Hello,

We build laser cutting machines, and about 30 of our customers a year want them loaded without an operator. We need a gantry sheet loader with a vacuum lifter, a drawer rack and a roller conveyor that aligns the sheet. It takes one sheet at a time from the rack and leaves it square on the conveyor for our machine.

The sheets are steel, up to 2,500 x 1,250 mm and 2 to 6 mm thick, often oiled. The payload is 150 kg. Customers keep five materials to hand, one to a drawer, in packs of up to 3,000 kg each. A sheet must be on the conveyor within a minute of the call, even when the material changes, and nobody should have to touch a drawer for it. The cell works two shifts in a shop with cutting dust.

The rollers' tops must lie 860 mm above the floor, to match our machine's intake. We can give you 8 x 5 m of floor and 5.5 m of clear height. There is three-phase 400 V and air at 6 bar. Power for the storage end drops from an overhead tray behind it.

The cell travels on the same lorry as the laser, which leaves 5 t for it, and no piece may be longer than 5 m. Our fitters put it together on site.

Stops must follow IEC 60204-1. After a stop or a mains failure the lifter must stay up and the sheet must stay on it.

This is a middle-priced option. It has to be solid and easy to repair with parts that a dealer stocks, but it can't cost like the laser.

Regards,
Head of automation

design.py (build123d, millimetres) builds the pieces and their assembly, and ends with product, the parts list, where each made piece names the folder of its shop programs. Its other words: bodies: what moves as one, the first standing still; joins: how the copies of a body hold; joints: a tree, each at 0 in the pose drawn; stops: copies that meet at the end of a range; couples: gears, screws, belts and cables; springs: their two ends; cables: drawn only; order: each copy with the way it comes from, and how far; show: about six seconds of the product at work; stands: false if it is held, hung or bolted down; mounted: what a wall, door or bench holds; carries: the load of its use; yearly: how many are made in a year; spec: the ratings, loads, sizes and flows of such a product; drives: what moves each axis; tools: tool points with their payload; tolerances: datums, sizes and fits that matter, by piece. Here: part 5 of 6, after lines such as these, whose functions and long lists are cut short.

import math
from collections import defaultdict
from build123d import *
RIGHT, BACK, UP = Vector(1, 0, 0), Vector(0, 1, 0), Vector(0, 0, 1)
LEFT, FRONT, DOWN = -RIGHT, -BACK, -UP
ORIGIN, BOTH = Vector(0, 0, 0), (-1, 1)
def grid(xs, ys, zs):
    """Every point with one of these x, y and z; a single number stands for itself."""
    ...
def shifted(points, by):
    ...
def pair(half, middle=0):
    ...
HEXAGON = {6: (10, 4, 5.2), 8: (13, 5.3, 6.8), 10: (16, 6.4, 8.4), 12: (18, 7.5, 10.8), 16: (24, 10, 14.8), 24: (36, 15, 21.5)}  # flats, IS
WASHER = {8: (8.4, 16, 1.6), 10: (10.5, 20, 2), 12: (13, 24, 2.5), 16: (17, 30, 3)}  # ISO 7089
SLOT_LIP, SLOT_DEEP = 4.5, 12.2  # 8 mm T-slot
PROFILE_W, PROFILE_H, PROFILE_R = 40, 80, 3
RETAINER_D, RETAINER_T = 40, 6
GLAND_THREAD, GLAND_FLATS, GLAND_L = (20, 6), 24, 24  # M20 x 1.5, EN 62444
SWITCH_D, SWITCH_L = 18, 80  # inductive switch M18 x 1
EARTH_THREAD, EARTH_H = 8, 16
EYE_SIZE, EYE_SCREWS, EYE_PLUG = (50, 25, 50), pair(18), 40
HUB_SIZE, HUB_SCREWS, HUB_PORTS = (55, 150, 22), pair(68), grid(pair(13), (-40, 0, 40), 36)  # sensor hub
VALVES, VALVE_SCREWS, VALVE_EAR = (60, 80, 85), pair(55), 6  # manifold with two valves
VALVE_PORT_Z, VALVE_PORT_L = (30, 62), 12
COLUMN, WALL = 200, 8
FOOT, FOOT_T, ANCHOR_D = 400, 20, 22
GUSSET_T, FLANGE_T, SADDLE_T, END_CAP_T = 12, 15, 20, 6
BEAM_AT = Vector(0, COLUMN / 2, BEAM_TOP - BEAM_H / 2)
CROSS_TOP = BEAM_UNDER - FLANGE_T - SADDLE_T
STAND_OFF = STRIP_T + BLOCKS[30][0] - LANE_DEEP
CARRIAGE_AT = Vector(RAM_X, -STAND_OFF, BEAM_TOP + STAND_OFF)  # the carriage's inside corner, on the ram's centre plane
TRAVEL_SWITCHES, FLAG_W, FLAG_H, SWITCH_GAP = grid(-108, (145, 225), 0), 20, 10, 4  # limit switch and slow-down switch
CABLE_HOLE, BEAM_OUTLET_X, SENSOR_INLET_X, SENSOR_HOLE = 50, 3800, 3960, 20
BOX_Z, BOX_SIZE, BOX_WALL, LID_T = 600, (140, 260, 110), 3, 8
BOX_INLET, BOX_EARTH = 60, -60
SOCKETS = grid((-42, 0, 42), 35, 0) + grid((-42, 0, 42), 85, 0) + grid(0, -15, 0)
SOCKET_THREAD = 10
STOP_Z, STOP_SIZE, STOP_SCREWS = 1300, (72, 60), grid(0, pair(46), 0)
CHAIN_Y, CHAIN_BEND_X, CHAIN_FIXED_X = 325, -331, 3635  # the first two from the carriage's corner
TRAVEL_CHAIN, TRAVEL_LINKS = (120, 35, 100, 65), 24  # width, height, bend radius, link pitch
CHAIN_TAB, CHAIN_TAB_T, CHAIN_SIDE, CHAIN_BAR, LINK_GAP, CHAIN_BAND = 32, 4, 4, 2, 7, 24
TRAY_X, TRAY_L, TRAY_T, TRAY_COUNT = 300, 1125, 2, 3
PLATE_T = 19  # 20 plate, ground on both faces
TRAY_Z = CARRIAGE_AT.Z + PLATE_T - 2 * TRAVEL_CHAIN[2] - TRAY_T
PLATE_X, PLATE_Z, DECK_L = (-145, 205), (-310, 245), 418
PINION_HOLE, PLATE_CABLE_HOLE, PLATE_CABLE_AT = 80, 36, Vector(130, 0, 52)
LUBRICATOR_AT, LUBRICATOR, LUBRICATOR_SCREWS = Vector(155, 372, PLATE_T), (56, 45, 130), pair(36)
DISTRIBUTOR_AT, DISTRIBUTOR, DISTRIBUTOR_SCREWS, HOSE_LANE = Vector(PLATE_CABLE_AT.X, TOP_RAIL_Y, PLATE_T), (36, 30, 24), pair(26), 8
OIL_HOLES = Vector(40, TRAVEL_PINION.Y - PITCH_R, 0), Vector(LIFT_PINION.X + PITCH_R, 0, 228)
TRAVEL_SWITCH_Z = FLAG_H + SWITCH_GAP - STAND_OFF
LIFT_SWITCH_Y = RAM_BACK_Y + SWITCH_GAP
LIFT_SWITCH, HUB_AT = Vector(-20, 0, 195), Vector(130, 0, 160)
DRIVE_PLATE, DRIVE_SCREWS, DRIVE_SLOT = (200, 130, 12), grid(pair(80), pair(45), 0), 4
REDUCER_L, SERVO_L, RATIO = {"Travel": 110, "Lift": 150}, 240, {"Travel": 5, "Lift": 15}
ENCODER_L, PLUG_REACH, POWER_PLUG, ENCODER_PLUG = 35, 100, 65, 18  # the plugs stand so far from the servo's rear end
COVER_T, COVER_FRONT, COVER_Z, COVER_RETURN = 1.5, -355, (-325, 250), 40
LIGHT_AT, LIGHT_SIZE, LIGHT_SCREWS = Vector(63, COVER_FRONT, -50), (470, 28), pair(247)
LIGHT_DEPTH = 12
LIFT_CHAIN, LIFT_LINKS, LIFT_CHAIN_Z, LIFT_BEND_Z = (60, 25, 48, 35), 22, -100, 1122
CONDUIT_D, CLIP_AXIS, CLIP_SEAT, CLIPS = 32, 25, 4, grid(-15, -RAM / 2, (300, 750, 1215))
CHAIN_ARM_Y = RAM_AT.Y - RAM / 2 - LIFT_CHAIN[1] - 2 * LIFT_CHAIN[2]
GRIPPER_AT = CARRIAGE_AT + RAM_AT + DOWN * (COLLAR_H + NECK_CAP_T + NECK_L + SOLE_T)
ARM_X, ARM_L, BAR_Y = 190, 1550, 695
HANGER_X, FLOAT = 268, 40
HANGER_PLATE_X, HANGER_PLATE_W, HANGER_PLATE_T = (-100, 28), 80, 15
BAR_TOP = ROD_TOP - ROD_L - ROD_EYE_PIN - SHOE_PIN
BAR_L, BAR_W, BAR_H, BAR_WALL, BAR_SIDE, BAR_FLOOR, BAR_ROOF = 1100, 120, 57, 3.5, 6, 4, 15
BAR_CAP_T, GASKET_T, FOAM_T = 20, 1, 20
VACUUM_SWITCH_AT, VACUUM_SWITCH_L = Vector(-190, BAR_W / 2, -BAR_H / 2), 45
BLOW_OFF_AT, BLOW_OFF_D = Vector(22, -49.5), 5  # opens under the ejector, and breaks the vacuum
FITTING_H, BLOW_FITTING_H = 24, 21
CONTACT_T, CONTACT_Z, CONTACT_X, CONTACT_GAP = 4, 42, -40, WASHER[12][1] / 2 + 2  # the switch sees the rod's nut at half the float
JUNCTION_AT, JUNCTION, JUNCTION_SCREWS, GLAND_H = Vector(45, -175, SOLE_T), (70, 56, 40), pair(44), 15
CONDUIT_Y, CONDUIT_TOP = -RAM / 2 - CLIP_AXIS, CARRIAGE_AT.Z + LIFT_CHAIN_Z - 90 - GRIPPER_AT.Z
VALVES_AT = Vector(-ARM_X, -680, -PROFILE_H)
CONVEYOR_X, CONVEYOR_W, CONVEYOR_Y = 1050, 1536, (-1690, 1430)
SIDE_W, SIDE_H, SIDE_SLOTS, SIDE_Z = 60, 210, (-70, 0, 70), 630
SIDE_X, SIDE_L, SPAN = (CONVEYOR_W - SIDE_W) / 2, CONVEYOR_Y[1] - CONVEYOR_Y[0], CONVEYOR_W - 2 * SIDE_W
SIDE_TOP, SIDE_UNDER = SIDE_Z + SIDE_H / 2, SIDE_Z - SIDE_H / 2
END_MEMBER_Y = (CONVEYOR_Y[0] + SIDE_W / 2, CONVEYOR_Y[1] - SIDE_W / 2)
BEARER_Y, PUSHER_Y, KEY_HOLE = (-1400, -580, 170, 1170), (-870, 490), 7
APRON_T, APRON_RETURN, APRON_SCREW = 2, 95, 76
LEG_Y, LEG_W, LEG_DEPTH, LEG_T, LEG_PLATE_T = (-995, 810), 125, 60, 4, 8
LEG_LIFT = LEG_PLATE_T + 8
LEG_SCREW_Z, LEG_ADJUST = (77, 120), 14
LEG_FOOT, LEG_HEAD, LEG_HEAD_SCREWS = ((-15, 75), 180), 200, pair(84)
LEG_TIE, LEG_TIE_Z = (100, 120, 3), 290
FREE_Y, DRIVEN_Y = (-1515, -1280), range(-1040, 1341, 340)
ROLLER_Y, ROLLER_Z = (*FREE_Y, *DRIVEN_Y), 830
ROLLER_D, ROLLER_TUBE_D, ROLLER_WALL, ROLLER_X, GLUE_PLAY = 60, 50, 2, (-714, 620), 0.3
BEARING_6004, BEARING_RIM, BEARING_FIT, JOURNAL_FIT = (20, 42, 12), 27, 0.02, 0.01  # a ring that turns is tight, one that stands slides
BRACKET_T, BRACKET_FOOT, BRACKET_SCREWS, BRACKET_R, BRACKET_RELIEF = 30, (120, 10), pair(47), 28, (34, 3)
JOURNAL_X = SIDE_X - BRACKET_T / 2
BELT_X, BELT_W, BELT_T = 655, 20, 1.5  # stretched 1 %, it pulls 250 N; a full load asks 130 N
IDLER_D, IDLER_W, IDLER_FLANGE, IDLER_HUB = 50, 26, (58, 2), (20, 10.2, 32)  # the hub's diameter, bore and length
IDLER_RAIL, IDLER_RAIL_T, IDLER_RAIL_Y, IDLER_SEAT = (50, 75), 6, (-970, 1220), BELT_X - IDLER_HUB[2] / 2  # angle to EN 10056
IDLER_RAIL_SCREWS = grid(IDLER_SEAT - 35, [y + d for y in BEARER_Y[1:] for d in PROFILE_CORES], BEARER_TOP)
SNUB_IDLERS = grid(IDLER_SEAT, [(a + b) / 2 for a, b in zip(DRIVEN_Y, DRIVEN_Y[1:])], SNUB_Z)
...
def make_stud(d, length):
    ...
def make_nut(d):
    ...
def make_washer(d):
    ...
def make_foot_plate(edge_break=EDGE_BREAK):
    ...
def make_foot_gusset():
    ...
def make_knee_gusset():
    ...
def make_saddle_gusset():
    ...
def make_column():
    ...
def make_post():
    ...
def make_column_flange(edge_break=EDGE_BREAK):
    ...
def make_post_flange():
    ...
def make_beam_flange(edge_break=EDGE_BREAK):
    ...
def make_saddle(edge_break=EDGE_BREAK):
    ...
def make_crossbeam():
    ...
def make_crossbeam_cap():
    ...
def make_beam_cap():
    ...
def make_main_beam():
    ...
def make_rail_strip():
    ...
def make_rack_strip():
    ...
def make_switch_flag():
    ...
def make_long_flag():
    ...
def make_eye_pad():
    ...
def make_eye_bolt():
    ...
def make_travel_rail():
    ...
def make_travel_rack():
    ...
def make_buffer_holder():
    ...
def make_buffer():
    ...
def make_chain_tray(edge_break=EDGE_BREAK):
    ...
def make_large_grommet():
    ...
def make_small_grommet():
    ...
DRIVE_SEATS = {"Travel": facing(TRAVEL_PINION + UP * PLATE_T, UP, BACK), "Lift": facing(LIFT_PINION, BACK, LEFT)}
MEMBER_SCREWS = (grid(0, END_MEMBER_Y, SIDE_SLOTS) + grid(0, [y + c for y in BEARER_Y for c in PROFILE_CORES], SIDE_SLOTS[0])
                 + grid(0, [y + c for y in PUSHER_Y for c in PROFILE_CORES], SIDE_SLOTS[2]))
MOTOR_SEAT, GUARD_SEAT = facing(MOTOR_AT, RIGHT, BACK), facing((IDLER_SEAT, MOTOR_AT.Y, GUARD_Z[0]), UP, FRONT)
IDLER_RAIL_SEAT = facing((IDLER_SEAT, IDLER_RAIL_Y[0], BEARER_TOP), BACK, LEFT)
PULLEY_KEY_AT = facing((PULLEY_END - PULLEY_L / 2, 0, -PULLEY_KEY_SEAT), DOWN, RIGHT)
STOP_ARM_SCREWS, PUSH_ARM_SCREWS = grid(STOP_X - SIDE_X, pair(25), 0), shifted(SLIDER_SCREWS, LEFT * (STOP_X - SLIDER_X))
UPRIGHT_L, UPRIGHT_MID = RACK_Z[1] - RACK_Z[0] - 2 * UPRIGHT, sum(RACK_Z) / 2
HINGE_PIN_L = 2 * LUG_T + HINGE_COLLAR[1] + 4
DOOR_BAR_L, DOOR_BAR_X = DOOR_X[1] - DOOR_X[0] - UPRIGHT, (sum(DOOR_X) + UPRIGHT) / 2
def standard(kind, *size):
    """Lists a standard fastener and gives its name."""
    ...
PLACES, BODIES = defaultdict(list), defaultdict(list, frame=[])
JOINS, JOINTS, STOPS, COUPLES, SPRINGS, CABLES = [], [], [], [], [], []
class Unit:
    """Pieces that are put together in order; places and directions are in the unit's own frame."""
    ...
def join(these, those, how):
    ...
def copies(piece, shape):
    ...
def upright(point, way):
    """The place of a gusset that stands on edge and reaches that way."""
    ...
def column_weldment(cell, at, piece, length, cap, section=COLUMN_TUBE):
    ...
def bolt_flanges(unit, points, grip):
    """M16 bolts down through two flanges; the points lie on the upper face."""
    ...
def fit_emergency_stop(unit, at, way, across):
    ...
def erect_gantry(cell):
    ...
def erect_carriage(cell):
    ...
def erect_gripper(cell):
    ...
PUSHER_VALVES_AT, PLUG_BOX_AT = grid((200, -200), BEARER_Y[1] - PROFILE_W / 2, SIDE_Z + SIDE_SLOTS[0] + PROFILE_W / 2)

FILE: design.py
def fit_idlers(unit, seats, thickness):
    """Each on a screw through a wall of this thickness."""
    for seat in seats:
        name, place = f"idler {len(PLACES['Belt idler']) + 1}", [facing(seat + RIGHT * IDLER_HUB[2] / 2, RIGHT)]
        wheel = unit.place("Belt idler", place, name)
        unit.step(unit.place("Belt idler hub", place) + wheel, RIGHT)
        unit.joint(name, "hinge", "frame", place[0].position, RIGHT)
        belt_turns(name, wheel[0], seat not in RETURN_IDLERS)
    unit.fasten(shifted(seats, RIGHT * IDLER_HUB[2]), RIGHT, "Cap screw", 10, 55)
    unit.fasten(shifted(seats, LEFT * thickness), LEFT, "Washer", 10)
    unit.fasten(shifted(seats, LEFT * (thickness + WASHER[10][2])), LEFT, "Lock nut", 10)


def belt_turns(joint, wheel, by_its_back=False):
    COUPLES.append({"follows": joint, "drive": "conveyor", "between": [wheel, "Motor pulley-1"], "belt": "Drive belt-1", "crossed": by_its_back})


def build_idler_rail(conveyor):
    rail = conveyor.aside()
    angle = rail.put("Idler rail", [IDLER_RAIL_SEAT])
    for seat, way in zip(RETURN_IDLERS, (FRONT, BACK)):
        rail.weld("Tension plate", [facing(seat, LEFT, way)], angle, way)
    fit_idlers(rail, SNUB_IDLERS + RETURN_IDLERS, IDLER_RAIL_T)
    return rail


def build_gearmotor(conveyor):
    motor = conveyor.aside(Pos(MOTOR_AT), "conveyor")
    motor.step(motor.place("Gearmotor", [ORIGIN], "frame") + motor.place("Gearmotor shaft", [ORIGIN]))
    motor.put("Pulley key", [PULLEY_KEY_AT], DOWN)
    motor.put("Motor pulley", [facing(RIGHT * PULLEY_END, RIGHT, DOWN)], RIGHT)
    motor.fasten([(PULLEY_END - PULLEY_HUB[1] / 2, 0, (SHAFT_D - SHAFT_PLAY) / 2 + 12)], UP, "Set screw", 8, 12)
    motor.joint("conveyor", "hinge", "frame", ORIGIN, RIGHT)
    return motor


def fit_roller_drive(conveyor, stand, tie):
    drive, guard = conveyor.aside(), conveyor.aside(GUARD_SEAT)
    drive.steps = stand.steps
    drive.weld("Motor plate", [MOTOR_SEAT], tie, BACK)
    drive.put("Earth stud", [facing(MOTOR_AT + MOTOR_EARTH, LEFT)], LEFT)
    fit_idlers(drive, WRAP_IDLERS, MOTOR_PLATE_T)
    drive.take("gearmotor", build_gearmotor(conveyor), LEFT)
    drive.fasten(shifted(MOTOR_SCREWS, MOTOR_AT + RIGHT * MOTOR_PLATE_T), RIGHT, "Cap screw", 10, 20)
    guard.weld("Guard floor", [DOWN * GUARD_T / 2], guard.put("Guard band"), DOWN)
    drive.take("belt guard", guard, RIGHT)
    drive.fasten(carried(GUARD_SEAT, shifted(GUARD_SCREWS, BACK * GUARD_T)), RIGHT, "Button screw", 6, 12)

def build_stand(conveyor, y):
    stand = conveyor.aside(Pos(0, y))
    tie = stand.put("Leg tie", [UP * LEG_TIE_Z])
    sides = [(facing(RIGHT * s * CONVEYOR_W / 2, UP, LEFT * s), RIGHT * s) for s in BOTH]
    for side, out in sides:
        leg = stand.weld("Leg", [side * Pos(0, 0, LEG_LIFT)], tie, out)
        stand.weld("Leg head", [side * Pos(0, 0, SIDE_UNDER - LEG_PLATE_T)], leg)
    if y == LEG_Y[0]:
        fit_roller_drive(conveyor, stand, tie)
    for side, out in sides:
        foot = stand.aside(side)
        plate = foot.put("Leg foot plate")
        foot.weld("Inner leg", [UP * LEG_PLATE_T], plate)
        stand.take(plate[0].lower(), foot, DOWN, 250)
        stand.fasten(carried(side, grid(0, 0, LEG_SCREW_Z)), out, "Washer", 10)
        stand.fasten(carried(side, grid(-WASHER[10][2], 0, LEG_SCREW_Z)), out, "Cap screw", 10, 25)
        nuts = stand.place(standard("Lock nut", 10), [facing(p, -out) for p in carried(side, grid(2 * LEG_T, 0, LEG_SCREW_Z))])
        stand.steps.append({"put": nuts, "path": [-out * LEG_DEPTH, BACK * 400]})
    return stand


def build_roller(conveyor, name, y):
    roller = conveyor.aside(Pos(0, y, ROLLER_Z), name)
    shell = roller.put("Roller tube", [facing(RIGHT * ROLLER_X[0], RIGHT)])
    ends = [(RIGHT * s, roller.weld(piece, [facing(RIGHT * s * (JOURNAL_X + BEARING_6004[2]), RIGHT * s)], shell, RIGHT * s))
            for s, piece in zip(BOTH, ("Idle stub", "Long stub"))]
    join(roller.put("Roller sleeve", [facing(RIGHT * ROLLER_X[0], RIGHT)], LEFT, SPAN), shell, "glue")
    for out, stub in ends:
        seat = [facing(out * JOURNAL_X, out)]
        inner, outer = roller.place("Roller bearing inner", seat), roller.place("Roller bearing outer", seat, "frame")
        roller.step(inner + outer, out)
        join(inner, stub, "press")
        roller.put("Roller bracket", [facing(out * JOURNAL_X, -out, out.cross(UP))], out, body="frame")
    roller.joint(name, "hinge", "frame", RIGHT * JOURNAL_X, RIGHT)
    return roller


def fit_bumper(conveyor, name, arm, post, at, screws, body):
    unit = conveyor.aside(Pos(at), body)
    unit.put(arm)
    top = UP * (BUMPER_Z + SPIGOT_L - at.Z)
    unit.put(post, [top])
    unit.fasten([ORIGIN], DOWN, "Countersunk screw", 8, 25)
    unit.put("Side stop", [UP * (BUMPER_Z + BUMPER_H - at.Z)])
    unit.put("Retaining disc", [facing(top + UP * RETAINER_T, DOWN)])
    unit.fasten([top + UP * RETAINER_T], UP, "Countersunk screw", 8, 20)
    conveyor.take(name, unit, UP, 200)
    unit.steps = conveyor.steps
    unit.fasten(shifted(screws, UP * STOP_ARM_T), UP, "Cap screw", 8, 20)


def stand_screws(foot, way, _):
    return [foot + way * u for u in SENSOR_STAND_SCREWS]


def sensor_place(foot, way, look, rise=SENSOR_RISE):
    return facing(foot + UP * rise, way, look.cross(way))


def fit_sensor(unit, sensor, bracket="Sensor stand", rise=SENSOR_RISE):
    (foot, way, _), (_, thickness, _, width), place = sensor, SENSOR_STAND, sensor_place(*sensor, rise)
    unit.put(bracket, [facing(foot - way.cross(UP) * width / 2, way.cross(UP), way)], UP, 250)
    unit.fasten(shifted(stand_screws(*sensor), UP * thickness), UP, "Button screw", 8, 16)
    unit.put("Photo sensor", [place], way)
    unit.fasten(carried(place, grid(EYE_SCREWS, 0, EYE_SIZE[1])), way, "Cap screw", 5, 30)


def build_bed(conveyor):
    """The aluminium frame, with every slot nut in it."""
    bed = conveyor.aside()
    low, high = SIDE_Z + SIDE_SLOTS[0], SIDE_Z + SIDE_SLOTS[2]
    bed.put("End member", [facing(p, RIGHT, BACK) for p in grid(0, END_MEMBER_Y, SIDE_Z)])
    bed.put("Bearer", [facing(p, RIGHT, UP) for p in grid(0, BEARER_Y, low)], UP, 250)
    bed.slot_nuts(IDLER_RAIL_SCREWS + [p + RIGHT * x for p in (PUSHER_VALVES_AT, PLUG_BOX_AT) for x in VALVE_SCREWS], UP, LEFT, SPAN)
    bed.slot_nuts(stand_screws(*SHEET_SENSOR), UP, LEFT, SPAN)
    bed.take("idler rail", build_idler_rail(conveyor), UP, 250)
    bed.fasten(shifted(IDLER_RAIL_SCREWS, UP * IDLER_RAIL_T), UP, "Button screw", 8, 16)
    bed.put("Bearer", [facing(p, RIGHT, UP) for p in grid(0, PUSHER_Y, high)])
    bed.slot_nuts([p + (SLIDER_X - PUSH / 2, y, CYLINDER_Z) for y in PUSHER_Y for p in CYLINDER_SCREWS], UP, LEFT, SPAN)
    bed.slot_nuts(grid(pair(FENCE_POST_X), CONVEYOR_Y[0] + SIDE_W, (SIDE_Z, high)), BACK, LEFT, SPAN)
    for s in BOTH:
        out = RIGHT * s
        bed.fasten(shifted(MEMBER_SCREWS, out * (SPAN / 2 + SLOT_LIP) + UP * SIDE_Z), out, "Button screw", 8, 25)
        bed.put("Conveyor side", [facing((s * SIDE_X, CONVEYOR_Y[0], SIDE_Z), BACK, LEFT)], BACK, SIDE_L + 20)
        extra = [y + p.Y for y in PUSHER_Y for p in STOP_ARM_SCREWS] if s < 0 else [p.Y for p in stand_screws(*HEIGHT_SENSOR)]
        bed.slot_nuts(grid(s * SIDE_X, [y + d for y in ROLLER_Y for d in BRACKET_SCREWS] + extra, SIDE_TOP), UP, FRONT, SIDE_L + 20)
        bed.slot_nuts(grid(s * SIDE_X, [y + d for y in LEG_Y for d in LEG_HEAD_SCREWS], SIDE_UNDER), DOWN, FRONT, SIDE_L)
        if s > 0:
            bed.slot_nuts(shifted(STOP_SCREWS, AISLE_STOP_AT), out, FRONT, SIDE_L)
        for y, way in zip(CONVEYOR_Y, (FRONT, BACK)):
            bed.slot_nuts(shifted(grid(s * CONVEYOR_W / 2, y, SIDE_SLOTS), UP * SIDE_Z - way * APRON_SCREW), out, way, 120)
    return bed


def erect_conveyor(cell):
    conveyor = cell.aside(Pos(CONVEYOR_X, 0))
    conveyor.take("conveyor bed", build_bed(conveyor))
    for name, y in zip(("near stand", "far stand"), LEG_Y):
        conveyor.take(name, build_stand(conveyor, y), DOWN)
        conveyor.fasten(grid(pair(SIDE_X), [y + d for d in LEG_HEAD_SCREWS], SIDE_UNDER - LEG_PLATE_T), DOWN, "Cap screw", 8, 18)
    for piece, at in (("Pusher valves", PUSHER_VALVES_AT), ("Conveyor plug box", PLUG_BOX_AT)):
        conveyor.put(piece, [facing(at, UP, BACK)], UP, 250)
        conveyor.fasten(shifted(grid(VALVE_SCREWS, 0, VALVE_EAR), at), UP, "Button screw", 8, 16)
    for sensor in (HEIGHT_SENSOR, SHEET_SENSOR):
        fit_sensor(conveyor, sensor)
    fit_emergency_stop(conveyor, AISLE_STOP_AT, RIGHT, DOWN)

    for k, y in enumerate(PUSHER_Y, 1):
        name, at = f"pusher {k}", Vector(SLIDER_X, y, CYLINDER_Z)
        conveyor.step(conveyor.place("Pusher cylinder", [at + LEFT * PUSH / 2]) + conveyor.place("Pusher slider", [at], name))
        conveyor.fasten(shifted(CYLINDER_SCREWS, at + (-PUSH / 2, 0, VALVE_EAR)), UP, "Button screw", 8, 16)
        conveyor.joint(name, "slide", "frame", at + UP * CYLINDER[2], LEFT, range=[0, PUSH])
        fit_bumper(conveyor, name, "Pusher arm", "Pusher post", Vector(STOP_X, y, CYLINDER_Z + SLIDER[2]), PUSH_ARM_SCREWS, name)
        fit_bumper(conveyor, f"side stop {k}", "Stop arm", "Stop post", Vector(-STOP_X, y, SIDE_TOP), STOP_ARM_SCREWS, "frame")

    for k, y in enumerate(ROLLER_Y, 1):
        conveyor.take(f"roller {k}", build_roller(conveyor, f"roller {k}", y))
        if y in DRIVEN_Y:
            belt_turns(f"roller {k}", f"Long stub-{k}")
    conveyor.fasten(grid(pair(SIDE_X), [y + d for y in ROLLER_Y for d in BRACKET_SCREWS], SIDE_TOP + BRACKET_FOOT[1]), UP, "Cap screw", 8, 20)
    conveyor.steps.append({"put": conveyor.place("Drive belt", [facing(RIGHT * BELT_X, RIGHT, BACK)]), "in_place": "threaded"})

    post_y = CONVEYOR_Y[0] + SIDE_W + PROFILE_W / 2
    fence = conveyor.aside(Pos(0, post_y + PROFILE_W / 2, FENCE_TOP - PROFILE_W / 2))
    corners = [(RIGHT * (x + s * PROFILE_H / 2), RIGHT * s) for x in pair(FENCE_POST_X) for s in BOTH]
    rail = fence.put("Fence", [facing((0, PROFILE_W / 2, -PROFILE_W / 2), RIGHT, BACK)])
    fence.slot_nuts([p + out * CORNER / 2 for p, out in corners], FRONT, LEFT, FENCE_L)
    for s in BOTH:
        join(fence.put("Profile cap", [facing((s * FENCE_L / 2, PROFILE_W / 2, -PROFILE_W / 2), RIGHT * s, BACK)], RIGHT * s), rail, "press")
    fence.put("Fence post", [facing(p, UP, BACK) for p in grid(pair(FENCE_POST_X), -PROFILE_W / 2, PROFILE_W / 2)], FRONT)
    for p, out in corners:
        fence.slot_nuts([p + FRONT * CORNER / 2], out, UP, 50)
        fence.put("Corner bracket", [facing(p, out.cross(FRONT), out)], FRONT)
        fence.put(standard("Button screw", 8, 16), [facing(p + FRONT * CORNER / 2 + out * CORNER_T, out)], out)
        fence.fasten([p + out * CORNER / 2 + FRONT * CORNER_T], FRONT, "Button screw", 8, 16)
    conveyor.take("fence", fence, UP, FENCE_POST_L)
    conveyor.fasten(grid(pair(FENCE_POST_X), post_y + PROFILE_W / 2, [SIDE_Z + z for z in SIDE_SLOTS[1:]]), BACK, "Cap screw", 8, 50)

    for y, s in zip(CONVEYOR_Y, BOTH):
        conveyor.put("Apron", [facing((0, y, SIDE_UNDER), UP, LEFT * s)], BACK * s, 120)
        for side in BOTH:
            conveyor.fasten(shifted(grid(side * (CONVEYOR_W / 2 + APRON_T), y - s * APRON_SCREW, SIDE_SLOTS), UP * SIDE_Z), RIGHT * side, "Button screw", 8, 12)
    cell.lift_in("conveyor", conveyor, RIGHT * 100, FRONT * 4000)


def track_stop(x, y, z):
    return facing((x, y, z), RIGHT, BACK)


def lay_runners(unit, piece, tracks, x, s):
    """Stitch-welds a hard strip on each track, and gives the strips."""
    runners = unit.put(piece, grid(x, s * TRACK_Y, [z - RUNNER_T for z in LEVELS]))
    JOINS.extend([runner, track, "weld"] for runner, track in zip(runners, tracks))
    return runners


def hinge_lug(s, z, way):
    """A lug on the hinge line of side s that reaches along this way to its frame."""
    return facing((HINGE_X, s * GAUGE, z + LUG_T / 2), way.cross(BACK * s), way)


def latch_lug(s, top, way):
    """A lug outside the joint between side s and its door."""
    return facing((HINGE_X, s * (RACK_HALF + LATCH_OUT), top - LATCH_T / 2), way.cross(BACK * s), way)


def cap_rack_beam(side, beam, cap, s, z, inward):
    """Closes both ends of a beam, and gives the seat of the door's stop bolt."""
    for x, way in zip(RACK_X, (LEFT, RIGHT)):
        side.weld(cap, [facing(Vector(x, s * UPRIGHT_Y, z) - way * RACK_CAP_T / 2, (BACK * s).cross(inward), BACK * s)], beam, way)
    return [Vector(RACK_X[0], s * (UPRIGHT_Y + DOOR_STOP_AT.X), z) + inward * DOOR_STOP_AT.Y]


def build_rack_side(rack, s):
    side, y, middle = rack.aside(), s * UPRIGHT_Y, sum(RACK_X) / 2
    sill = side.put("Rack beam", [(middle, y, RACK_Z[0] + UPRIGHT / 2)])
    stop_seats = cap_rack_beam(side, sill, "Rack beam cap", s, RACK_Z[0] + UPRIGHT / 2, UP)
    posts = side.weld("Rack upright", grid((BRACE_X[0], middle, BRACE_X[1]), y, UPRIGHT_MID), sill)
    head = side.weld("Rack beam", [(middle, y, RACK_Z[1] - UPRIGHT / 2)], posts)
    stop_seats += cap_rack_beam(side, head, "Head beam cap", s, RACK_Z[1] - UPRIGHT / 2, DOWN)
    for x, post in zip(BRACE_X, posts[::2]):
        side.weld("Brace seat", [facing((x, s * (RACK_HALF - UPRIGHT), BASE_Z), FRONT * s, RIGHT)], [post], FRONT * s)
    side.weld("Latch lug", [latch_lug(s, LATCH_Z - LATCH_T - LATCH_GAP, RIGHT)], posts[:1], BACK * s)
    side.weld("Top seat", [facing((x, y, RACK_Z[1]), UP, RIGHT * s) for x in TOP_PAD_X], head)
    tracks = side.weld("Rack track", grid((HINGE_X + RACK_X[1]) / 2, s * TRACK_Y, TRACK_Z), posts, FRONT * s)
    tracks = lay_runners(side, "Rack runner", tracks, (HINGE_X + RACK_X[1]) / 2, s)
    stops = side.put("Track stop", [track_stop(HINGE_X + AXLE_X[1] + (WHEEL_D + TRACK_STOP[0]) / 2, s * TRACK_Y, z) for z in LEVELS], FRONT * s)
    JOINS.extend([stop, track, "weld"] for stop, track in zip(stops, tracks))
    blocks = side.weld("Foot block", [facing(p, BACK * s, RIGHT) for p in grid(RACK_FOOT_X, s * RACK_HALF, RACK_Z[0] + UPRIGHT / 2)], sill, BACK * s)
    feet = [facing(p, UP, RIGHT * s) for p in grid(RACK_FOOT_X, s * (RACK_HALF + FOOT_BLOCK[2]), RACK_FOOT_Z)]
    JOINS.extend([foot, seat, "weld"] for foot, seat in zip(side.put("Rack foot", feet, BACK * s), blocks))
    lugs = [side.weld("Hinge lug", [hinge_lug(s, z, RIGHT)], onto, FRONT * s) for z, onto in zip(LUG_Z, (sill, head))]
    for z, lug in zip(LUG_Z, lugs):
        join(side.put("Hinge pin", [(HINGE_X, s * GAUGE, z + HINGE_PIN_L)]), lug, "press")
    studs = [p for foot in feet for p in carried(foot, RACK_FEET)]
    side.put("Levelling foot", [(p.X, p.Y, 0) for p in studs], DOWN)
    side.fasten(shifted(studs, UP * RACK_FOOT_T), UP, "Nut", LEVELLER_THREAD)
    side.fasten(stop_seats, LEFT, "Nut", 12)
    bolts = side.fasten([(DOOR_X[1] + HEXAGON[12][1], p.Y, p.Z) for p in stop_seats], LEFT, "Bolt", 12, 30)
    side.put("Door switch", [facing((DOOR_X[1] + DOOR_SWITCH_GAP, s * DOOR_SWITCH_Y, DOOR_SWITCH_Z), RIGHT)], LEFT)
    side.put("Switch nut", [facing((RACK_X[0], s * DOOR_SWITCH_Y, DOOR_SWITCH_Z), LEFT)], LEFT)
    return side, tracks, stops, bolts


def build_door(rack, name, s):
    door, y, bar = rack.aside(body=name), s * UPRIGHT_Y, DOOR_TUBE[1]
    stile = door.put("Door stile", [facing((DOOR_X[0] + UPRIGHT, y, DOOR_UNDER), UP, BACK)])
    sill = door.weld("Door sill", [(DOOR_BAR_X, y, DOOR_UNDER + bar / 2)], stile, RIGHT)
    posts = door.weld("Door upright", grid((sum(DOOR_X) / 2, DOOR_X[1] - UPRIGHT / 2), y, (DOOR_UNDER + RACK_Z[1]) / 2), sill)
    head = door.weld("Door head", [(DOOR_BAR_X, y, RACK_Z[1] - bar / 2)], posts + stile)
    tracks = door.weld("Door track", grid((HINGE_X - TRACK_GAP + DOOR_TRACK_X) / 2, s * TRACK_Y, TRACK_Z), posts + stile, FRONT * s)
    tracks = lay_runners(door, "Door runner", tracks, (HINGE_X - TRACK_GAP + DOOR_TRACK_X) / 2, s)
    stops = door.put("Track stop", [track_stop(HINGE_X - PULL + AXLE_X[0] - (WHEEL_D + TRACK_STOP[0]) / 2, s * TRACK_Y, z) for z in LEVELS], FRONT * s)
    JOINS.extend([stop, track, "weld"] for stop, track in zip(stops, tracks))
    for z, onto in zip(LUG_Z, (sill, head)):
        door.weld("Hinge lug", [hinge_lug(s, z + LUG_T + HINGE_COLLAR[1], LEFT)], onto, FRONT * s)
    door.weld("Castor sleeve", [(CASTOR_X, y, DOOR_UNDER)], sill, DOWN)
    door.weld("Latch lug", [latch_lug(s, LATCH_Z, LEFT)], posts[-1:], BACK * s)
    axle = Vector(CASTOR_X, y, CASTOR_D / 2)
    castor = door.step(door.place("Castor fork", [axle]) + door.place("Castor wheel", [facing(axle, RIGHT)], f"{name} castor"), DOWN)
    door.fasten([(CASTOR_X, y, DOOR_UNDER + bar)], UP, "Washer", 16)
    door.fasten([(CASTOR_X, y, DOOR_UNDER + bar + WASHER[16][2])], UP, "Nut", 16)
    # The latch pin keeps the open door against its stop bolts.
    door.joint(name, "hinge", "frame", (HINGE_X, s * GAUGE, UPRIGHT_MID), UP * s, range=[0, 90], after={f"drawer {OPEN_LEVEL}": -PULL, f"{name} latch": LATCH_PIN[1]})
    door.joint(f"{name} castor", "hinge", name, axle, RIGHT, holds_by=castor)
    return door, tracks, stops, posts


def build_base(rack):
    """Gives the unit, and each side's screw seats."""
    base, seats = rack.aside(), {}
    tubes = base.put("Long brace", grid(BRACE_X, 0, BASE_Z - BASE_DROP))
    for s in BOTH:
        places = [facing((x, s * BRACE_L / 2, BASE_Z), BACK * s, inward) for x, inward in zip(BRACE_X, (RIGHT, LEFT))]
        JOINS.extend([a, b, "weld"] for a, b in zip(base.put("Brace plate", places, BACK * s), tubes))
        seats[s] = [p for place in places for p in carried(place, BRACE_SCREWS)]
    ribs = base.weld("Short brace", [facing(p, UP, BACK) for p in grid(sum(BRACE_X) / 2, BASE_RIB_Y, BASE_Z - BASE_DROP)], tubes)
    screws = shifted(PANEL_SCREWS, PANEL_AT)
    for k, way in enumerate((BACK, FRONT)):
        base.weld("Panel lug", [facing(p - way * PANEL_LUG_HOLE + DOWN * PANEL_LUG_T, UP, way) for p in screws[k::2]], [ribs[2 + k]])
    base.put("Base panel", [PANEL_AT])
    base.fasten(shifted(screws, UP * PANEL_T), UP, "Button screw", 8, 12)
    return base, seats


def build_back(rack):
    """The grid that closes and stiffens the rack's back; gives the unit and its bolts' seats."""
    back, face, depth, seats = rack.aside(), RACK_X[1] + BRACE_PLATE_T, BACK_TIE_TUBE[1], []
    ties = back.put("Back tie", grid(face + depth / 2, 0, BACK_TIE_Z))
    back.weld("Back upright", grid(face + depth + BACK_UPRIGHT_TUBE[0] / 2, BACK_UPRIGHT_Y, (BACK_TIE_Z[0] + BACK_TIE_Z[-1]) / 2), ties, RIGHT)
    back.weld("Rack stay lug", [(BACK_FACE, REAR_COLUMN_AT.Y - RACK_Y, STAY_LUG_Z - FLANGE_T)], ties[-1:], RIGHT)
    for tie, z, inward in zip((ties[0], ties[-1]), RACK_Z, (UP, DOWN)):
        for s in BOTH:
            middle = Vector(face, s * UPRIGHT_Y, z) + inward * UPRIGHT / 2
            back.weld("Tie plate", [facing(middle + LEFT * BRACE_PLATE_T / 2, (BACK * s).cross(inward), BACK * s)], [tie], LEFT)
            seats.append(middle + BACK * s * DOOR_STOP_AT.X + inward * DOOR_STOP_AT.Y)
    return back, seats


def build_top(rack):
    top, width, z = rack.aside(), BRACE_TUBE[1], RACK_Z[1] + SEAT_T + TOP_PAD_T + BRACE_TUBE[0] / 2
    joists = top.put("Long brace", grid((TOP_X[0] + width / 2, TOP_X[1] - width / 2), 0, z))
    top.weld("Top rib", [facing(p, UP, BACK) for p in grid(sum(TOP_X) / 2, TOP_RIB_Y, z)], joists)
    seats, sides = [], []
    for s in BOTH:
        side = top.weld("Short brace", [facing((sum(TOP_X) / 2, s * (BRACE_L + width) / 2, z), UP, BACK)], joists, BACK * s)
        pads = [facing((x, s * UPRIGHT_Y, RACK_Z[1] + SEAT_T), UP, RIGHT * s) for x in TOP_PAD_X]
        top.weld("Top pad", pads, side, DOWN)
        seats += [p + UP * TOP_PAD_T for pad in pads for p in carried(pad, TOP_PAD_SCREWS)]
        sides += side
    for x, way, piece, how in zip(TOP_X, (LEFT, RIGHT), ("Tube cap", "Tube plug"), ("weld", "press")):
        ends = top.put(piece, [facing(p, way, UP) for p in grid(x, pair((BRACE_L + width) / 2), z)], way)
        JOINS.extend([end, side, how] for end, side in zip(ends, sides))
    return top, seats


WORM_SEAT, DRAWER_INLETS = facing((AXLE_X[1], 0, AXLE_Z), BACK, LEFT), []


def weld_drawer(drawer):
    joists, slats, half = drawer.put("Drawer joist", [(JOIST_X[0], 0, AXLE_Z)]), [], NOSE_TUBE[0] / 2
    for x, slat_x, piece, ends in zip(JOIST_X[1:], SLAT_X, ("Middle joist", "Middle joist", "Drawer back"), (pair(END_SLAT_Y), (), pair(END_SLAT_Y))):
        bay = drawer.weld("Drawer slat", grid(slat_x, SLAT_Y + ends, AXLE_Z), joists[-1:], RIGHT)
        joists = joists + drawer.weld(piece, [(x, 0, AXLE_Z)], bay, RIGHT)
        slats.append(dict(zip(SLAT_Y + ends, bay)))
    drawer.weld("Torque plate", [WORM_SEAT * Pos(0, 0, WORM_CASE[1] / 2)], joists[-1:])
    for s in BOTH:
        side = drawer.weld("Drawer side", [facing(BACK * s * (DRAWER_HALF - DRAWER_SIDE_T / 2), FRONT, RIGHT)], joists, BACK * s)
        for piece, x, bay in zip(("Front stub axle", "Rear stub axle"), AXLE_X, slats[::2]):
            drawer.weld(piece, [facing((x, s * STUB_Y, AXLE_Z), BACK * s)], side + [bay[s * END_SLAT_Y]], BACK * s)
        short = drawer.weld("Nose return", [facing((NOSE_REACH, s * NOSE_RETURN_Y, AXLE_Z), DOWN * s, LEFT)], joists[:1], LEFT)
        nose = drawer.weld("Drawer nose", [facing((half, s * JOIST_L / 2, AXLE_Z), UP * s, FRONT * s)], side + short, LEFT)
        for x, y, way, onto in zip((0, DRAWER_D), END_TAB_Y, (LEFT, RIGHT), (nose, joists[-1:])):
            drawer.weld("Sheet tab", [facing(Vector(x, s * y, DRAWER_H) + way * TAB_T / 2, RIGHT, BACK)], onto, way)
    for s, seats in zip(BOTH, (dict.fromkeys(SLAT_Y, joists[0]), slats[-1])):
        for y in SLAT_Y[::2]:
            drawer.weld("Pack locator", [upright((PACK_X + s * (SHEET[0] / 2 + PACK_PLAY), y, DRAWER_H), RIGHT * s)], [seats[y]])
        for k in (1, 2):
            drawer.weld("Pack locator", [upright((JOIST_X[k], PACK_Y + s * (SHEET[1] / 2 + PACK_PLAY), DRAWER_H), BACK * s)], [joists[k]])
    return joists


def fit_wheel(drawer, piece, x, s, body):
    """A wheel with its bearing pressed in, slid on its stub axle."""
    unit = drawer.aside(facing((x, s * WHEEL_Y, AXLE_Z), BACK * s, UP), body)
    wheel, seat = unit.put(piece), [facing(DOWN * WHEEL_SEAT, DOWN)]
    outer = unit.place("Wheel bearing outer", seat)
    unit.step(outer + unit.place("Wheel bearing inner", seat, drawer.body), DOWN)
    join(outer, wheel, "press")
    drawer.take(wheel[0].lower(), unit, BACK * s)
    return wheel[0]


def retain_wheel(drawer, at, way, body):
    drawer.put("Retaining disc", [facing(at + way * RETAINER_T, -way)], way, body=body)
    drawer.put(standard("Countersunk screw", 8, 20), [facing(at + way * RETAINER_T, way)], way, body=body)


def build_drawer(rack, name, x, level):
    """Gives the unit, its joists, and a wheel of each body that rolls, with its side."""
    drawer = rack.aside(Pos(x, 0, LEVELS[level]), name)
    joists = weld_drawer(drawer)
    (front, rear), axle = grid(AXLE_X, 0, AXLE_Z), f"{name} rear axle"
    inlet, spare = grid(DRAWER_D, REEL_GLAND_Y[::(-1) ** level], AXLE_Z)
    drawer.put("Cable gland", [facing(inlet, RIGHT)], RIGHT)
    drawer.put("Blanking plug", [facing(spare, RIGHT)], RIGHT)
    drawer.put("Cable gland", [facing((DRAWER_D - JOIST_TUBE[1], MOTOR_GLAND_Y, AXLE_Z), LEFT)], LEFT)
    motor = drawer.place("Drawer gearmotor", [WORM_SEAT]) + drawer.place("Drawer gearmotor hub", [WORM_SEAT * Rot(0, 0, 90)], axle)
    drawer.steps.append({"put": motor, "path": [FRONT * 20, UP * 150]})
    drawer.fasten(carried(WORM_SEAT, shifted(WORM_SCREWS, UP * (WORM_CASE[1] / 2 + TORQUE_PLATE_T))), BACK, "Cap screw", 6, 16)
    drawer.put("Axle", [facing(rear, BACK, UP)], BACK, 2 * AXLE_HALF, axle)
    drawer.joint(axle, "hinge", name, rear + FRONT * GAUGE, FRONT)
    wheels = {}
    for s, side in zip(BOTH, ("near", "far")):
        idler = f"{name} {side} wheel"
        wheels[idler] = fit_wheel(drawer, "Drawer wheel", front.X, s, idler), side
        retain_wheel(drawer, front + BACK * s * (WHEEL_Y - WHEEL_SEAT), BACK * s, name)
        drawer.joint(idler, "hinge", name, front + BACK * s * GAUGE, FRONT)
        wheels.setdefault(axle, (fit_wheel(drawer, "Driven wheel", rear.X, s, axle), side))
        retain_wheel(drawer, rear + BACK * s * AXLE_HALF, BACK * s, axle)
    DRAWER_INLETS.append((drawer, inlet))
    return drawer, joists, wheels


SHEET_AT = Vector(HINGE_X - PULL + PACK_X, RACK_Y + PACK_Y, LEVELS[OPEN_LEVEL - 1] + DRAWER_H)
CARRY, CARRY_R, LIFT_OUT = Vector(CONVEYOR_X, SHEET_AT.Y, ROLLER_Z + ROLLER_D / 2) - SHEET_AT, 1000000, 300


def erect_rack(cell):
    rack = cell.aside(Pos(0, RACK_Y))
    base, seats = build_base(rack)
    rack.take("rack base", base)
    sides, doors = {}, {}
    for s, name in zip(BOTH, ("near", "far")):
        sides[name] = build_rack_side(rack, s)
        rack.take(f"{name} rack side", sides[name][0], BACK * s)
        rack.fasten(seats[s], FRONT * s, "Cap screw", 10, 20)
    back, seats = build_back(rack)
    rack.take("rack back", back, RIGHT)
    rack.fasten(seats, RIGHT, "Washer", 12)
    rack.fasten(shifted(seats, RIGHT * WASHER[12][2]), RIGHT, "Bolt", 12, 30)
    rack.put("Cable gland", [facing(p, RIGHT, BACK) for p in grid(RACK_X[1] + BRACE_PLATE_T, pair(DOOR_SWITCH_Y), DOOR_SWITCH_Z)], RIGHT)
    for s, name in zip(BOTH, ("near", "far")):
        doors[name] = build_door(rack, f"{name} door", s)
        rack.lift_in(f"{name} door", doors[name][0], UP * 30, LEFT * 200)
        keepers = grid(HINGE_X, s * GAUGE, [z + HINGE_PIN_L + RETAINER_T for z in LUG_Z])
        rack.put("Retaining disc", [facing(p, DOWN) for p in keepers], FRONT * s)
        rack.fasten(keepers, UP, "Countersunk screw", 8, 20)
        STOPS.append({"joint": f"{name} door", "at": 0, "between": [doors[name][3][-1], sides[name][3][0]]})
        latch, pin = f"{name} door latch", Vector(HINGE_X, s * (RACK_HALF + LATCH_OUT), LATCH_Z)
        rack.put("Latch pin", [pin], body=latch)
        rack.joint(latch, "slide", f"{name} door", pin, UP, range=[0, LATCH_PIN[1]], comes_out=True)
    top, seats = build_top(rack)
    rack.take("rack top", top)
    rack.fasten(seats, UP, "Cap screw", 10, 20)

    front_stops, rear_stops = doors["near"][2], sides["near"][2]
    for k, z in enumerate(LEVELS):
        name, out = f"drawer {k + 1}", PULL * (k + 1 == OPEN_LEVEL)
        rack.joint(name, "slide", "frame", (HINGE_X - out + DRAWER_D / 2, 0, z), LEFT, range=[-out, PULL - out], lifts_off=True)
        drawer, joists, wheels = build_drawer(rack, name, HINGE_X - out, k)
        rack.lift_in(name, drawer, UP * 70, LEFT * (2 * PULL - out))
        for (wheel, _), stops, at in zip(wheels.values(), (front_stops, rear_stops), (PULL - out, -out)):
            STOPS.append({"joint": name, "at": at, "between": [wheel, stops[k]]})
        for body, (wheel, side) in wheels.items():
            _, tracks, _, _ = (doors if out else sides)[side]
            COUPLES.append({"follows": body, "drive": name, "between": [wheel, tracks[k]], "friction": True})
        if k + 2 == OPEN_LEVEL:
            sheet = rack.place("Sheet", [(HINGE_X + PACK_X, PACK_Y, z + DRAWER_H)], name)
            rack.steps.append({"put": sheet, "path": [UP * 70, LEFT * 2 * PULL]})
            join(sheet, joists[1:3], "rests")
    cell.take("storage rack", rack, RIGHT, 1500)
    cell.put("Sheet", [SHEET_AT], UP, 1000, "sheet")
    cell.joint("sheet", "turn-slide", f"drawer {OPEN_LEVEL}", SHEET_AT + CARRY / 2 + BACK.cross(CARRY).normalized() * CARRY_R, UP, about=BACK,
               range={"slide": [0, LIFT_OUT - CARRY.Z], "turn": [0, 5]}, loose=True)


def erect_rear_column(cell):
    column, (shaft, _) = column_weldment(cell, Pos(REAR_COLUMN_AT), "Rear column", REAR_COLUMN_L, "Rear column cap", REAR_TUBE)
    seats, box = [facing(p, FRONT, RIGHT) for p in REELS], facing(CONTROLLER_AT, RIGHT, BACK)
    column.weld("Reel arm", seats, [shaft], LEFT, REEL_ARM_L)
    column.weld("Stay lug", [facing((REAR_FACE, 0, STAY_LUG_Z), UP, LEFT)], [shaft], LEFT)
    for point, way in [*REEL_LEAD_HOLES, (DOOR_LEAD_HOLE, LEFT)]:
        column.put("Small grommet", [facing(point, way)], way)
    column.put("Large grommet", [box], RIGHT)
    column.put("Cable reel", seats, FRONT)
    column.fasten([p + BACK * REEL_ARM_T for seat in seats for p in carried(seat, REEL_SCREWS)], BACK, "Cap screw", 8, 20)
    column.put("Drawer socket", [(RISER_X, 0, FOOT_T + REAR_COLUMN_L + LID_T)])
    column.put("Drawer controller", [box], RIGHT)
    column.fasten(carried(box, shifted(CONTROLLER_SCREWS, UP * BOX_WALL)), RIGHT, "Button screw", 6, 12)
    cell.take("rear column", column, RIGHT, 500)
    bolt_flanges(cell, [Vector(BACK_FACE + STAY_BOLT, REAR_COLUMN_AT.Y, STAY_LUG_Z + FLANGE_T)], 2 * FLANGE_T)  # before the column is anchored


# ---- Cable ways
def beside(corners, offset):
    """The corners of a way that runs beside one with square bends."""
    corners = [Vector(c) for c in corners]
    points = [corners[0] + offset]
    for a, b, c in zip(corners, corners[1:], corners[2:]):
        before, after = (b - a).normalized(), (c - b).normalized()
        inward = offset.dot(after)
        points.append(b + offset - before * inward)
        offset = offset - (after + before) * inward
    return points + [corners[-1] + offset]


def cable(d, *runs, finish="black rubber"):
    """Each run is (unit, body, corners); a corner (x, y, z, r) has a radius of its own."""
    CABLES.append({"d": d, "finish": finish, "through": [spot for unit, body, corners in runs for spot in unit.run(corners, BEND * d, body)]})


CORE = COLUMN / 2

TRUNK = [(CORE, COLUMN + 24, BOX_Z + BOX_INLET), (CORE, CORE, BOX_Z + BOX_INLET), (CORE, CORE, BEAM_AT.Z), (BEAM_OUTLET_X, CORE, BEAM_AT.Z)]
HUB_PLUGS = carried(facing(HUB_AT, BACK, LEFT), HUB_PORTS)
CONDUIT_WAY = [(CLIPS[0].X, CONDUIT_Y, CONDUIT_TOP), (CLIPS[0].X, CONDUIT_Y, 290, 250), (JUNCTION_AT.X, JUNCTION_AT.Y, 130, 150), JUNCTION_AT + UP * (JUNCTION[2] + GLAND_H)]


def from_socket(k):
    start = Vector(CORE - SOCKETS[k].X, COLUMN + BOX_SIZE[2] + LID_T - SOCKET_THREAD, BOX_Z + SOCKETS[k].Y)
    return [start, start + FRONT * 16]


def to_hub(k, reach):
    return [HUB_PLUGS[k] + BACK * reach, HUB_PLUGS[k]]


def to_servo(axis, plug, reach):
    z = DRIVE_PLATE[2] + REDUCER_L[axis] + SERVO_L - plug
    return carried(DRIVE_SEATS[axis], [(0, PLUG_REACH + reach, z), (0, PLUG_REACH, z)])


def travel_way(cell, carriage, k, onward):
    """From socket k up the column, along the beam, through the energy chain and up under the rear cover."""
    y, top = CHAIN_Y + (k - 2.5) * LANE_PITCH, PLATE_T + TRAVEL_CHAIN[1] / 2
    radius, low = TRAVEL_CHAIN[2], TRAY_Z + TRAY_T + TRAVEL_CHAIN[1] / 2
    trunk = beside(TRUNK + [(BEAM_OUTLET_X, y - STAND_OFF, BEAM_AT.Z)], Vector(1 - k % 3, 0, k // 3 - 0.5) * BUNDLE_PITCH)
    bend = [(CHAIN_BEND_X, y, top - 2 * radius), (CHAIN_BEND_X - radius, y, top - 2 * radius, radius), (CHAIN_BEND_X - radius, y, top, radius), (CHAIN_BEND_X, y, top)]
    return [(cell, "frame", from_socket(k) + trunk + grid((CHAIN_FIXED_X + 40, CHAIN_FIXED_X - CHAIN_TAB), y - STAND_OFF, low)),
            (carriage, "travel chain", bend),
            (carriage, "carriage", [(-200, y, top), (-100, y, top), (-100, y, Vector(onward[0]).Z), *onward])]


def lift_way(carriage, gripper, x):
    """Over the ram's energy chain and down the conduit."""
    radius, y = LIFT_CHAIN[2], CHAIN_ARM_Y + LIFT_CHAIN[1] / 2
    bend = [(x, y, LIFT_BEND_Z), (x, y, LIFT_BEND_Z + radius, radius), (x, y + 2 * radius, LIFT_BEND_Z + radius, radius), (x, y + 2 * radius, LIFT_BEND_Z)]
    return [(carriage, "lift chain", bend), (carriage, "ram", grid(x, y + 2 * radius, (LIFT_CHAIN_Z + CHAIN_TAB, LIFT_CHAIN_Z))), (gripper.aside(Pos(x, 0)), "ram", CONDUIT_WAY)]


def into_lift_chain(x, z, lane, drop):
    y = CHAIN_ARM_Y + LIFT_CHAIN[1] / 2
    return [(x, y, z), (x, y, LIFT_CHAIN_Z - drop), (lane, y, LIFT_CHAIN_Z - drop), (lane, y, LIFT_CHAIN_Z + CHAIN_TAB)]


def wire_gantry(cell, carriage, gripper):
    width, height, _, pitch = TRAVEL_CHAIN
    for y in pair(width / 2 - CHAIN_SIDE, CHAIN_Y):
        ends = shifted(grid((CHAIN_BEND_X + pitch, PLATE_X[0] - pitch), y, PLATE_T + height / 2), CARRIAGE_AT)
        CABLES.append({"d": CHAIN_BAND, "finish": "black plastic", "through": [[body, p, RIGHT] for body, p in zip(("travel chain", "carriage"), ends)]})
    hole, (_, depth, height) = PLATE_CABLE_AT, DISTRIBUTOR
    down = [(-100, 125, 180), *grid(hole.X, 125, (180, 120)), DISTRIBUTOR_AT + UP * 2 * height, DISTRIBUTOR_AT + UP * (height - 6)]
    cable(AIR_D, *travel_way(cell, carriage, 0, down))
    for lane in pair(HOSE_LANE):  # two thin hoses bear the lift chain's bend
        x = hole.X - lane
        start = [*grid(x, (DISTRIBUTOR_AT.Y - depth / 2 + 6, 60), PLATE_T + height / 2), (x, 20, hole.Z - HOSE_LANE)]
        cable(THIN_HOSE_D, (carriage, "carriage", start + into_lift_chain(x, hole.Z - HOSE_LANE, lane, 55 - lane)), *lift_way(carriage, gripper, lane))
    cable(POWER_D, *travel_way(cell, carriage, 1, to_servo("Travel", POWER_PLUG, 50)))
    cable(ENCODER_D, *travel_way(cell, carriage, 2, to_servo("Travel", ENCODER_PLUG, 45)))
    cable(SIGNAL_D, *travel_way(cell, carriage, 3, [(40, 110, 365), (143, 110, 300), *to_hub(2, 74)]))
    cable(POWER_D, *travel_way(cell, carriage, 4, to_servo("Lift", POWER_PLUG, 50)))
    cable(ENCODER_D, *travel_way(cell, carriage, 5, to_servo("Lift", ENCODER_PLUG, 40)))
    cable(GRIPPER_LINE_D, (carriage, "carriage", [*to_hub(3, 36)[::-1], hole + BACK * 72, *into_lift_chain(hole.X, hole.Z, 0, 55)]), *lift_way(carriage, gripper, 0))
    cable(CONDUIT_D, (gripper, "ram", CONDUIT_WAY))
    for switch, port, y in zip(TRAVEL_SWITCHES, (4, 1), (86, 96)):
        plug = switch + UP * (TRAVEL_SWITCH_Z + SWITCH_L)
        cable(LEAD_D, (carriage, "carriage", [plug, plug + UP * 50, (-95, y, 172), (70, y, 172), *to_hub(port, y - HUB_PLUGS[port].Y)]))
    plug = LIFT_SWITCH + BACK * (LIFT_SWITCH_Y + SWITCH_L)
    cable(LEAD_D, (carriage, "carriage", [plug, plug + BACK * 25, *to_hub(5, 42)]))
    cable(LEAD_D, (carriage, "carriage", [*to_hub(0, 24)[::-1], (135, 60, 62), (135, -260, 62), *grid(LIGHT_AT.X, (-300, COVER_FRONT + COVER_T + LIGHT_DEPTH), 62)]))
    deck, plate = OIL_HOLES
    for y, way in zip(pair(8, LUBRICATOR_AT.Y), ([(54, deck.Y + 30, 42), deck + UP * 42, deck + DOWN * 8], [(54, 345, plate.Z), plate + BACK * 30, plate + FRONT * 28])):
        cable(OIL_D, (carriage, "carriage", grid((LUBRICATOR_AT.X - LUBRICATOR[0] / 2, 54), y, 42) + way))
    start, turn = from_socket(1)
    cable(LEAD_D, (cell, "frame", [start, turn + FRONT * 10, *grid(CORE + 25, turn.Y - 10, BOX_Z), *grid(CORE, (turn.Y - 10, COLUMN + EARTH_H), BOX_Z + BOX_EARTH)]), finish=EARTH_WIRE)
    inlet = BOX_Z + BOX_INLET + 19
    cable(LEAD_D, (cell, "frame", [*from_socket(6), *grid(CORE, (COLUMN + 24, 165), inlet), *grid(CORE, (165, COLUMN), STOP_Z)]))
    sensors = facing(DRAWER_SENSOR_AT, RIGHT, FRONT), GAP_SENSOR_SEAT * sensor_place(*GAP_SENSOR, GAP_REACH)
    for sensor, side in zip(sensors, pair(3)):
        plug, = carried(sensor, [(0, -EYE_PLUG, EYE_SIZE[1] / 2)])
        y, z = DRAWER_SENSOR_AT.Y + side, CROSS_TOP + 10 + side
        outlet = grid(SENSOR_INLET_X, (CORE - 19, y), BEAM_AT.Z + side) + grid(SENSOR_INLET_X, (y, plug.Y) if side > 0 else y, z)
        cable(LEAD_D, (cell, "frame", [*from_socket(6), *beside(TRUNK, Vector(-side, 0, -19))[:-1], *outlet, (plug.X, plug.Y, z), plug]))


def wire_gripper(gripper):
    face, ports = JUNCTION_AT.Y - JUNCTION[1] / 2, VALVES[1] / 2 + VALVE_PORT_L
    (left, right), (front, rear) = pair(VALVES[0] / 4, VALVES_AT.X), pair(ports, VALVES_AT.Y)
    high, low = (VALVES_AT.Z - z for z in VALVE_PORT_Z)
    inlet, top = (BAR_CAP_T - BAR_L) / 2, BAR_TOP + FITTING_H
    cable(AIR_D, (gripper, "ram", [(70, face, 22), (70, -320, 22), (right, -520, low), (right, rear, low)]))
    for side in pair(8):  # one 4-pole lead for each bar's two valves
        y = VALVES_AT.Y - side
        cable(LEAD_D, (gripper, "ram", [*grid(62 + side, (face, -340), 42), (-110, y, high), (VALVES_AT.X + VALVES[0] / 2, y, high)]))
    near = [(left, front, high), (left, -770, high), (-330, -770, -88, 45), (-330, -775, -212, 58), (-200, -788, -212, 58), (-200, -790, -88, 58), (inlet, -BAR_Y, -88, 90)]
    under = -PROFILE_H - HOSE_D / 2
    far = [*grid(left, (rear, -580), high), (left, -500, under), (left, 520, under, 80), (-330, 610, -190, 120), (inlet, BAR_Y, -88, 55)]
    for way, bar, y in zip((near, far), ("near bar", "far bar"), pair(BAR_Y)):
        cable(HOSE_D, (gripper, "ram", way + [(inlet, y, top + FLOAT + 10)]), (gripper, bar, grid(inlet, y, (top, top - 10))))
    near = [(left, front, low), (left, -805, low), (-300, -785, -88, 60)]
    far = [*grid(left, (rear, -560), low), (left + HOSE_D, -400, under), (left + HOSE_D, 520, under, 60), (-320, 590, -210, 120)]
    for way, bend, bar, y in zip((near, far), (90, 50), ("near bar", "far bar"), pair(BAR_Y, -BLOW_OFF_AT.X)):  # blow-off hoses
        cable(THIN_HOSE_D, (gripper, "ram", way + [(inlet, y, -88, bend), (inlet, y, top + FLOAT + 10)]), (gripper, bar, grid(inlet, y, (top, top - 10))))
    z = HANGER_PLATE_T + CONTACT_Z
    leads = [[(gripper, "ram", [(SWITCH_L + CONTACT_GAP - HANGER_X, s * BAR_Y, z), (x, s * BAR_Y, z), *grid(x, s * (BAR_Y - PROFILE_W), (z, -90))])] for x, s in zip((-150, -143), BOTH)]
    for x, y, bar in zip((-136, -129), pair(BAR_Y), ("near bar", "far bar")):
        plug = VACUUM_SWITCH_AT + (0, y + VACUUM_SWITCH_L, BAR_TOP)
        leads.append([(gripper, bar, [plug, plug + BACK * 30, plug + (0, 30, 25)]), (gripper, "ram", grid(x, plug.Y + 30, (-115, -90)))])
    for k, (*runs, (_, _, way)) in enumerate(leads):
        x, z = Vector(way[-1]).X, 44 - 8 * k
        cable(LEAD_D, *runs, (gripper, "ram", [*way, (x, -250, -90), (x, -250, z), (25, -250, z), (25, face, z)]))


def wire_conveyor(conveyor):
    box, valves, face = PLUG_BOX_AT, PUSHER_VALVES_AT, PLUG_BOX_AT.Y - VALVES[0] / 2
    low, high = (valves.Z + z for z in VALVE_PORT_Z)
    ports = pair(VALVES[1] / 2 + VALVE_PORT_L, valves.X)
    motor = MOTOR_AT + MOTOR_AXIS + (-MOTOR_BOX_REACH, MOTOR_BOX_Y, 0)
    cable(MOTOR_LINE_D, (conveyor, "frame", [motor, *grid(box.X, (motor.Y, -720), motor.Z), *grid(box.X, (-720, face), low)]))
    cable(LEAD_D, (conveyor, "frame", grid(valves.X, (face, -670), low) + grid(box.X + 25, (-670, face), low)))
    plug, turn = carried(sensor_place(*HEIGHT_SENSOR), grid(0, (-EYE_PLUG, -EYE_PLUG - 30), EYE_SIZE[1] / 2))
    cable(LEAD_D, (conveyor, "frame", [plug, turn, *grid(turn.X, (turn.Y, BEARER_Y[1]), SIDE_Z), *grid((turn.X, valves.X), BEARER_Y[1], SIDE_UNDER - 10), (box.X - 25, -760, SIDE_UNDER - 10), *grid(box.X - 25, (-700, face), low)]))
    plug, turn = carried(sensor_place(*SHEET_SENSOR), grid(0, (-EYE_PLUG, -EYE_PLUG - 45), EYE_SIZE[1] / 2))
    cable(LEAD_D, (conveyor, "frame", [plug, turn, (turn.X, -780, turn.Z), *grid(box.X - 25, (-700, face), high)]))
    stud = MOTOR_AT + MOTOR_EARTH + LEFT * EARTH_H
    cable(LEAD_D, (conveyor, "frame", [stud, (box.X + 13, stud.Y, stud.Z), (box.X + 13, -720, motor.Z), *grid(box.X + 13, (-720, face), high)]), finish=EARTH_WIRE)
    cable(THIN_HOSE_D, (conveyor, "frame", grid((box.X + VALVES[1] / 2, ports[0]), valves.Y + VALVES[0] / 4, low)))
    stop = AISLE_STOP_AT + (STOP_SIZE[1] / 2, 0, -STOP_SIZE[0] / 2)
    cable(LEAD_D, (conveyor, "frame", [stop, *grid((stop.X, BELT_X - 60), stop.Y, SIDE_UNDER - 10), *grid(box.X, (-450, face + VALVES[0]), low)]))
    for y, s in zip(PUSHER_Y, BOTH):
        port_y, z = valves.Y + s * VALVES[0] / 4, CYLINDER_Z + 20
        for port, end, out in zip(ports, pair(CYLINDER[0] / 2 - CYLINDER_EAR, SLIDER_X - PUSH / 2), BOTH):
            cable(THIN_HOSE_D, (conveyor, "frame", [(end, y, z), *grid(end + out * 42, (y, y - s * 60), z), (end - out * 50, y - s * 60, z), (port + out * 130, y - s * 110, high + 25),
                                                      *grid((port + out * 130, port), port_y, high)]))


def wire_drawers(column):
    """From the column's head to the controller, from there to each reel, and from each reel through its drawer's back to the motor."""
    def riser(lane, z):
        start = CONTROLLER_AT + (BOX_WALL, lane * BUNDLE_PITCH, math.copysign(BUNDLE_PITCH / 2, z - CONTROLLER_AT.Z))
        return [start, *grid(RISER_X, start.Y, (start.Z, z))]

    head = FOOT_T + REAR_COLUMN_L + LID_T - SOCKET_THREAD
    cable(DRAWER_LINE_D, (column, "frame", riser(0, head)))
    plug, = carried(WORM_SEAT, [DRAWER_MOTOR_PLUG])
    for reel, (hole, way), lane, (drawer, inlet) in zip(REELS, REEL_LEAD_HOLES, (0, -1, 1, -1, 1), DRAWER_INLETS):
        y = reel.Y - REEL_W / 2
        cable(DRAWER_LINE_D, (column, "frame", riser(lane, hole.Z) + grid((RISER_X if way == FRONT else -RISER_X, reel.X + REEL_REACH), y, hole.Z)))
        onward = [inlet + RIGHT * 2 * GLAND_L, *grid(JOIST_X[-1], (inlet.Y, MOTOR_GLAND_Y), AXLE_Z), (AXLE_X[1] + 40, MOTOR_GLAND_Y, AXLE_Z),
                  *grid((AXLE_X[1], plug.X), MOTOR_GLAND_Y, plug.Z), plug]
        cable(DRAWER_LINE_D, (column, "frame", grid((reel.X - REEL_REACH, reel.X - REEL_REACH - 20), y, reel.Z + REEL_OUTLET_Z)), (drawer, drawer.body, onward))  # the reel pays it out


def wire_doors(rack, column):
    """From each switch through its head beam, the near one's on through the top back tie, and down the rear column to the controller."""
    x, tie, end, z = BACK_FACE + 3 * GLAND_L, BACK_FACE - BACK_TIE_TUBE[1] / 2, BACK_TIE_L / 2 + 40, DOOR_SWITCH_Z
    across = [*grid((x, tie), -end, z), *grid(tie, pair(end), BACK_TIE_Z[-1]), (x, end, BACK_TIE_Z[-1])]
    for s, onward in zip(BOTH, (across, [])):
        lane = s * (DOOR_LEAD_D + 1) / 2
        hole, inlet = DOOR_LEAD_HOLE + DOWN * lane, CONTROLLER_AT + (BOX_WALL, lane, BUNDLE_PITCH + 2)
        down = [*grid((x - REAR_COLUMN_AT.X, RISER_X + BUNDLE_PITCH), hole.Y, hole.Z), *grid(RISER_X + BUNDLE_PITCH, lane, (hole.Z, inlet.Z)), inlet]
        way = grid((DOOR_X[1] + DOOR_SWITCH_GAP + SWITCH_L, RACK_X[1] - RACK_CAP_T, x), s * DOOR_SWITCH_Y, z) + onward
        cable(DOOR_LEAD_D, (rack, "frame", way + carried(rack.at.inverse() * column.at, down)))


def erect_wiring(cell):
    gripper = cell.aside(Pos(GRIPPER_AT))
    wire_gantry(cell, cell.aside(Pos(CARRIAGE_AT)), gripper)
    wire_gripper(gripper)
    wire_conveyor(cell.aside(Pos(CONVEYOR_X, 0)))
    wire_drawers(cell.aside(Pos(REAR_COLUMN_AT)))
    wire_doors(cell.aside(Pos(0, RACK_Y)), cell.aside(Pos(REAR_COLUMN_AT)))


CELL = Unit()
erect_gantry(CELL)
erect_carriage(CELL)
erect_gripper(CELL)
erect_conveyor(CELL)
erect_rack(CELL)
erect_rear_column(CELL)
erect_wiring(CELL)

if __name__ == "__main__":
    assembly = Compound(children=[
        *copies("Foot plate", make_foot_plate()),  # Foot plate
        *copies("Column", make_column()),  # Column
        *copies("Foot gusset", make_foot_gusset()),  # Foot gusset
        *copies("Column flange", make_column_flange()),  # Column flange
        *copies("Knee gusset", make_knee_gusset()),  # Knee gusset
        *copies("Post", make_post()),  # Post
        *copies("Post flange", make_post_flange()),  # Post flange
        *copies("Crossbeam", make_crossbeam()),  # Crossbeam
        *copies("Crossbeam cap", make_crossbeam_cap()),  # Crossbeam cap
        *copies("Saddle", make_saddle()),  # Saddle
        *copies("Saddle gusset", make_saddle_gusset()),  # Saddle gusset
        *copies("Bolt M16x55", make_bolt(16, 55)),  # Bolt M16x55
        *copies("Washer M16", make_washer(16)),  # Washer M16
        *copies("Nut M16", make_nut(16)),  # Nut M16
        *copies("Main beam", make_main_beam()),  # Main beam
        *copies("Beam cap", make_beam_cap()),  # Beam cap
        *copies("Beam flange", make_beam_flange()),  # Beam flange
        *copies("Rail strip", make_rail_strip()),  # Rail strip
        *copies("Rack strip", make_rack_strip()),  # Rack strip
        *copies("Eye pad", make_eye_pad()),  # Eye pad
        *copies("Switch flag", make_switch_flag()),  # Switch flag
        *copies("Long flag", make_long_flag()),  # Long flag
        *copies("Large grommet", make_large_grommet()),  # Large grommet
        *copies("Eye bolt", make_eye_bolt()),  # Eye bolt
        *copies("Travel rack", make_travel_rack()),  # Travel rack
        *copies("Cap screw M8x30", make_cap_screw(8, 30)),  # Cap screw M8x30
        *copies("Buffer holder", make_buffer_holder()),  # Buffer holder
        *copies("Cap screw M8x50", make_cap_screw(8, 50)),  # Cap screw M8x50
        *copies("Buffer", make_buffer()),  # Buffer
        *copies("Chain tray", make_chain_tray()),  # Chain tray
        *copies("Button screw M6x12", make_button_screw(6, 12)),  # Button screw M6x12
        *copies("Stud M16x80", make_stud(16, 80)),  # Stud M16x80
        *copies("Bolt M16x60", make_bolt(16, 60)),  # Bolt M16x60
        *copies("Bolt M16x35", make_bolt(16, 35)),  # Bolt M16x35
        *copies("Travel rail", make_travel_rail()),  # Travel rail
        *copies("Small grommet", make_small_grommet()),  # Small grommet
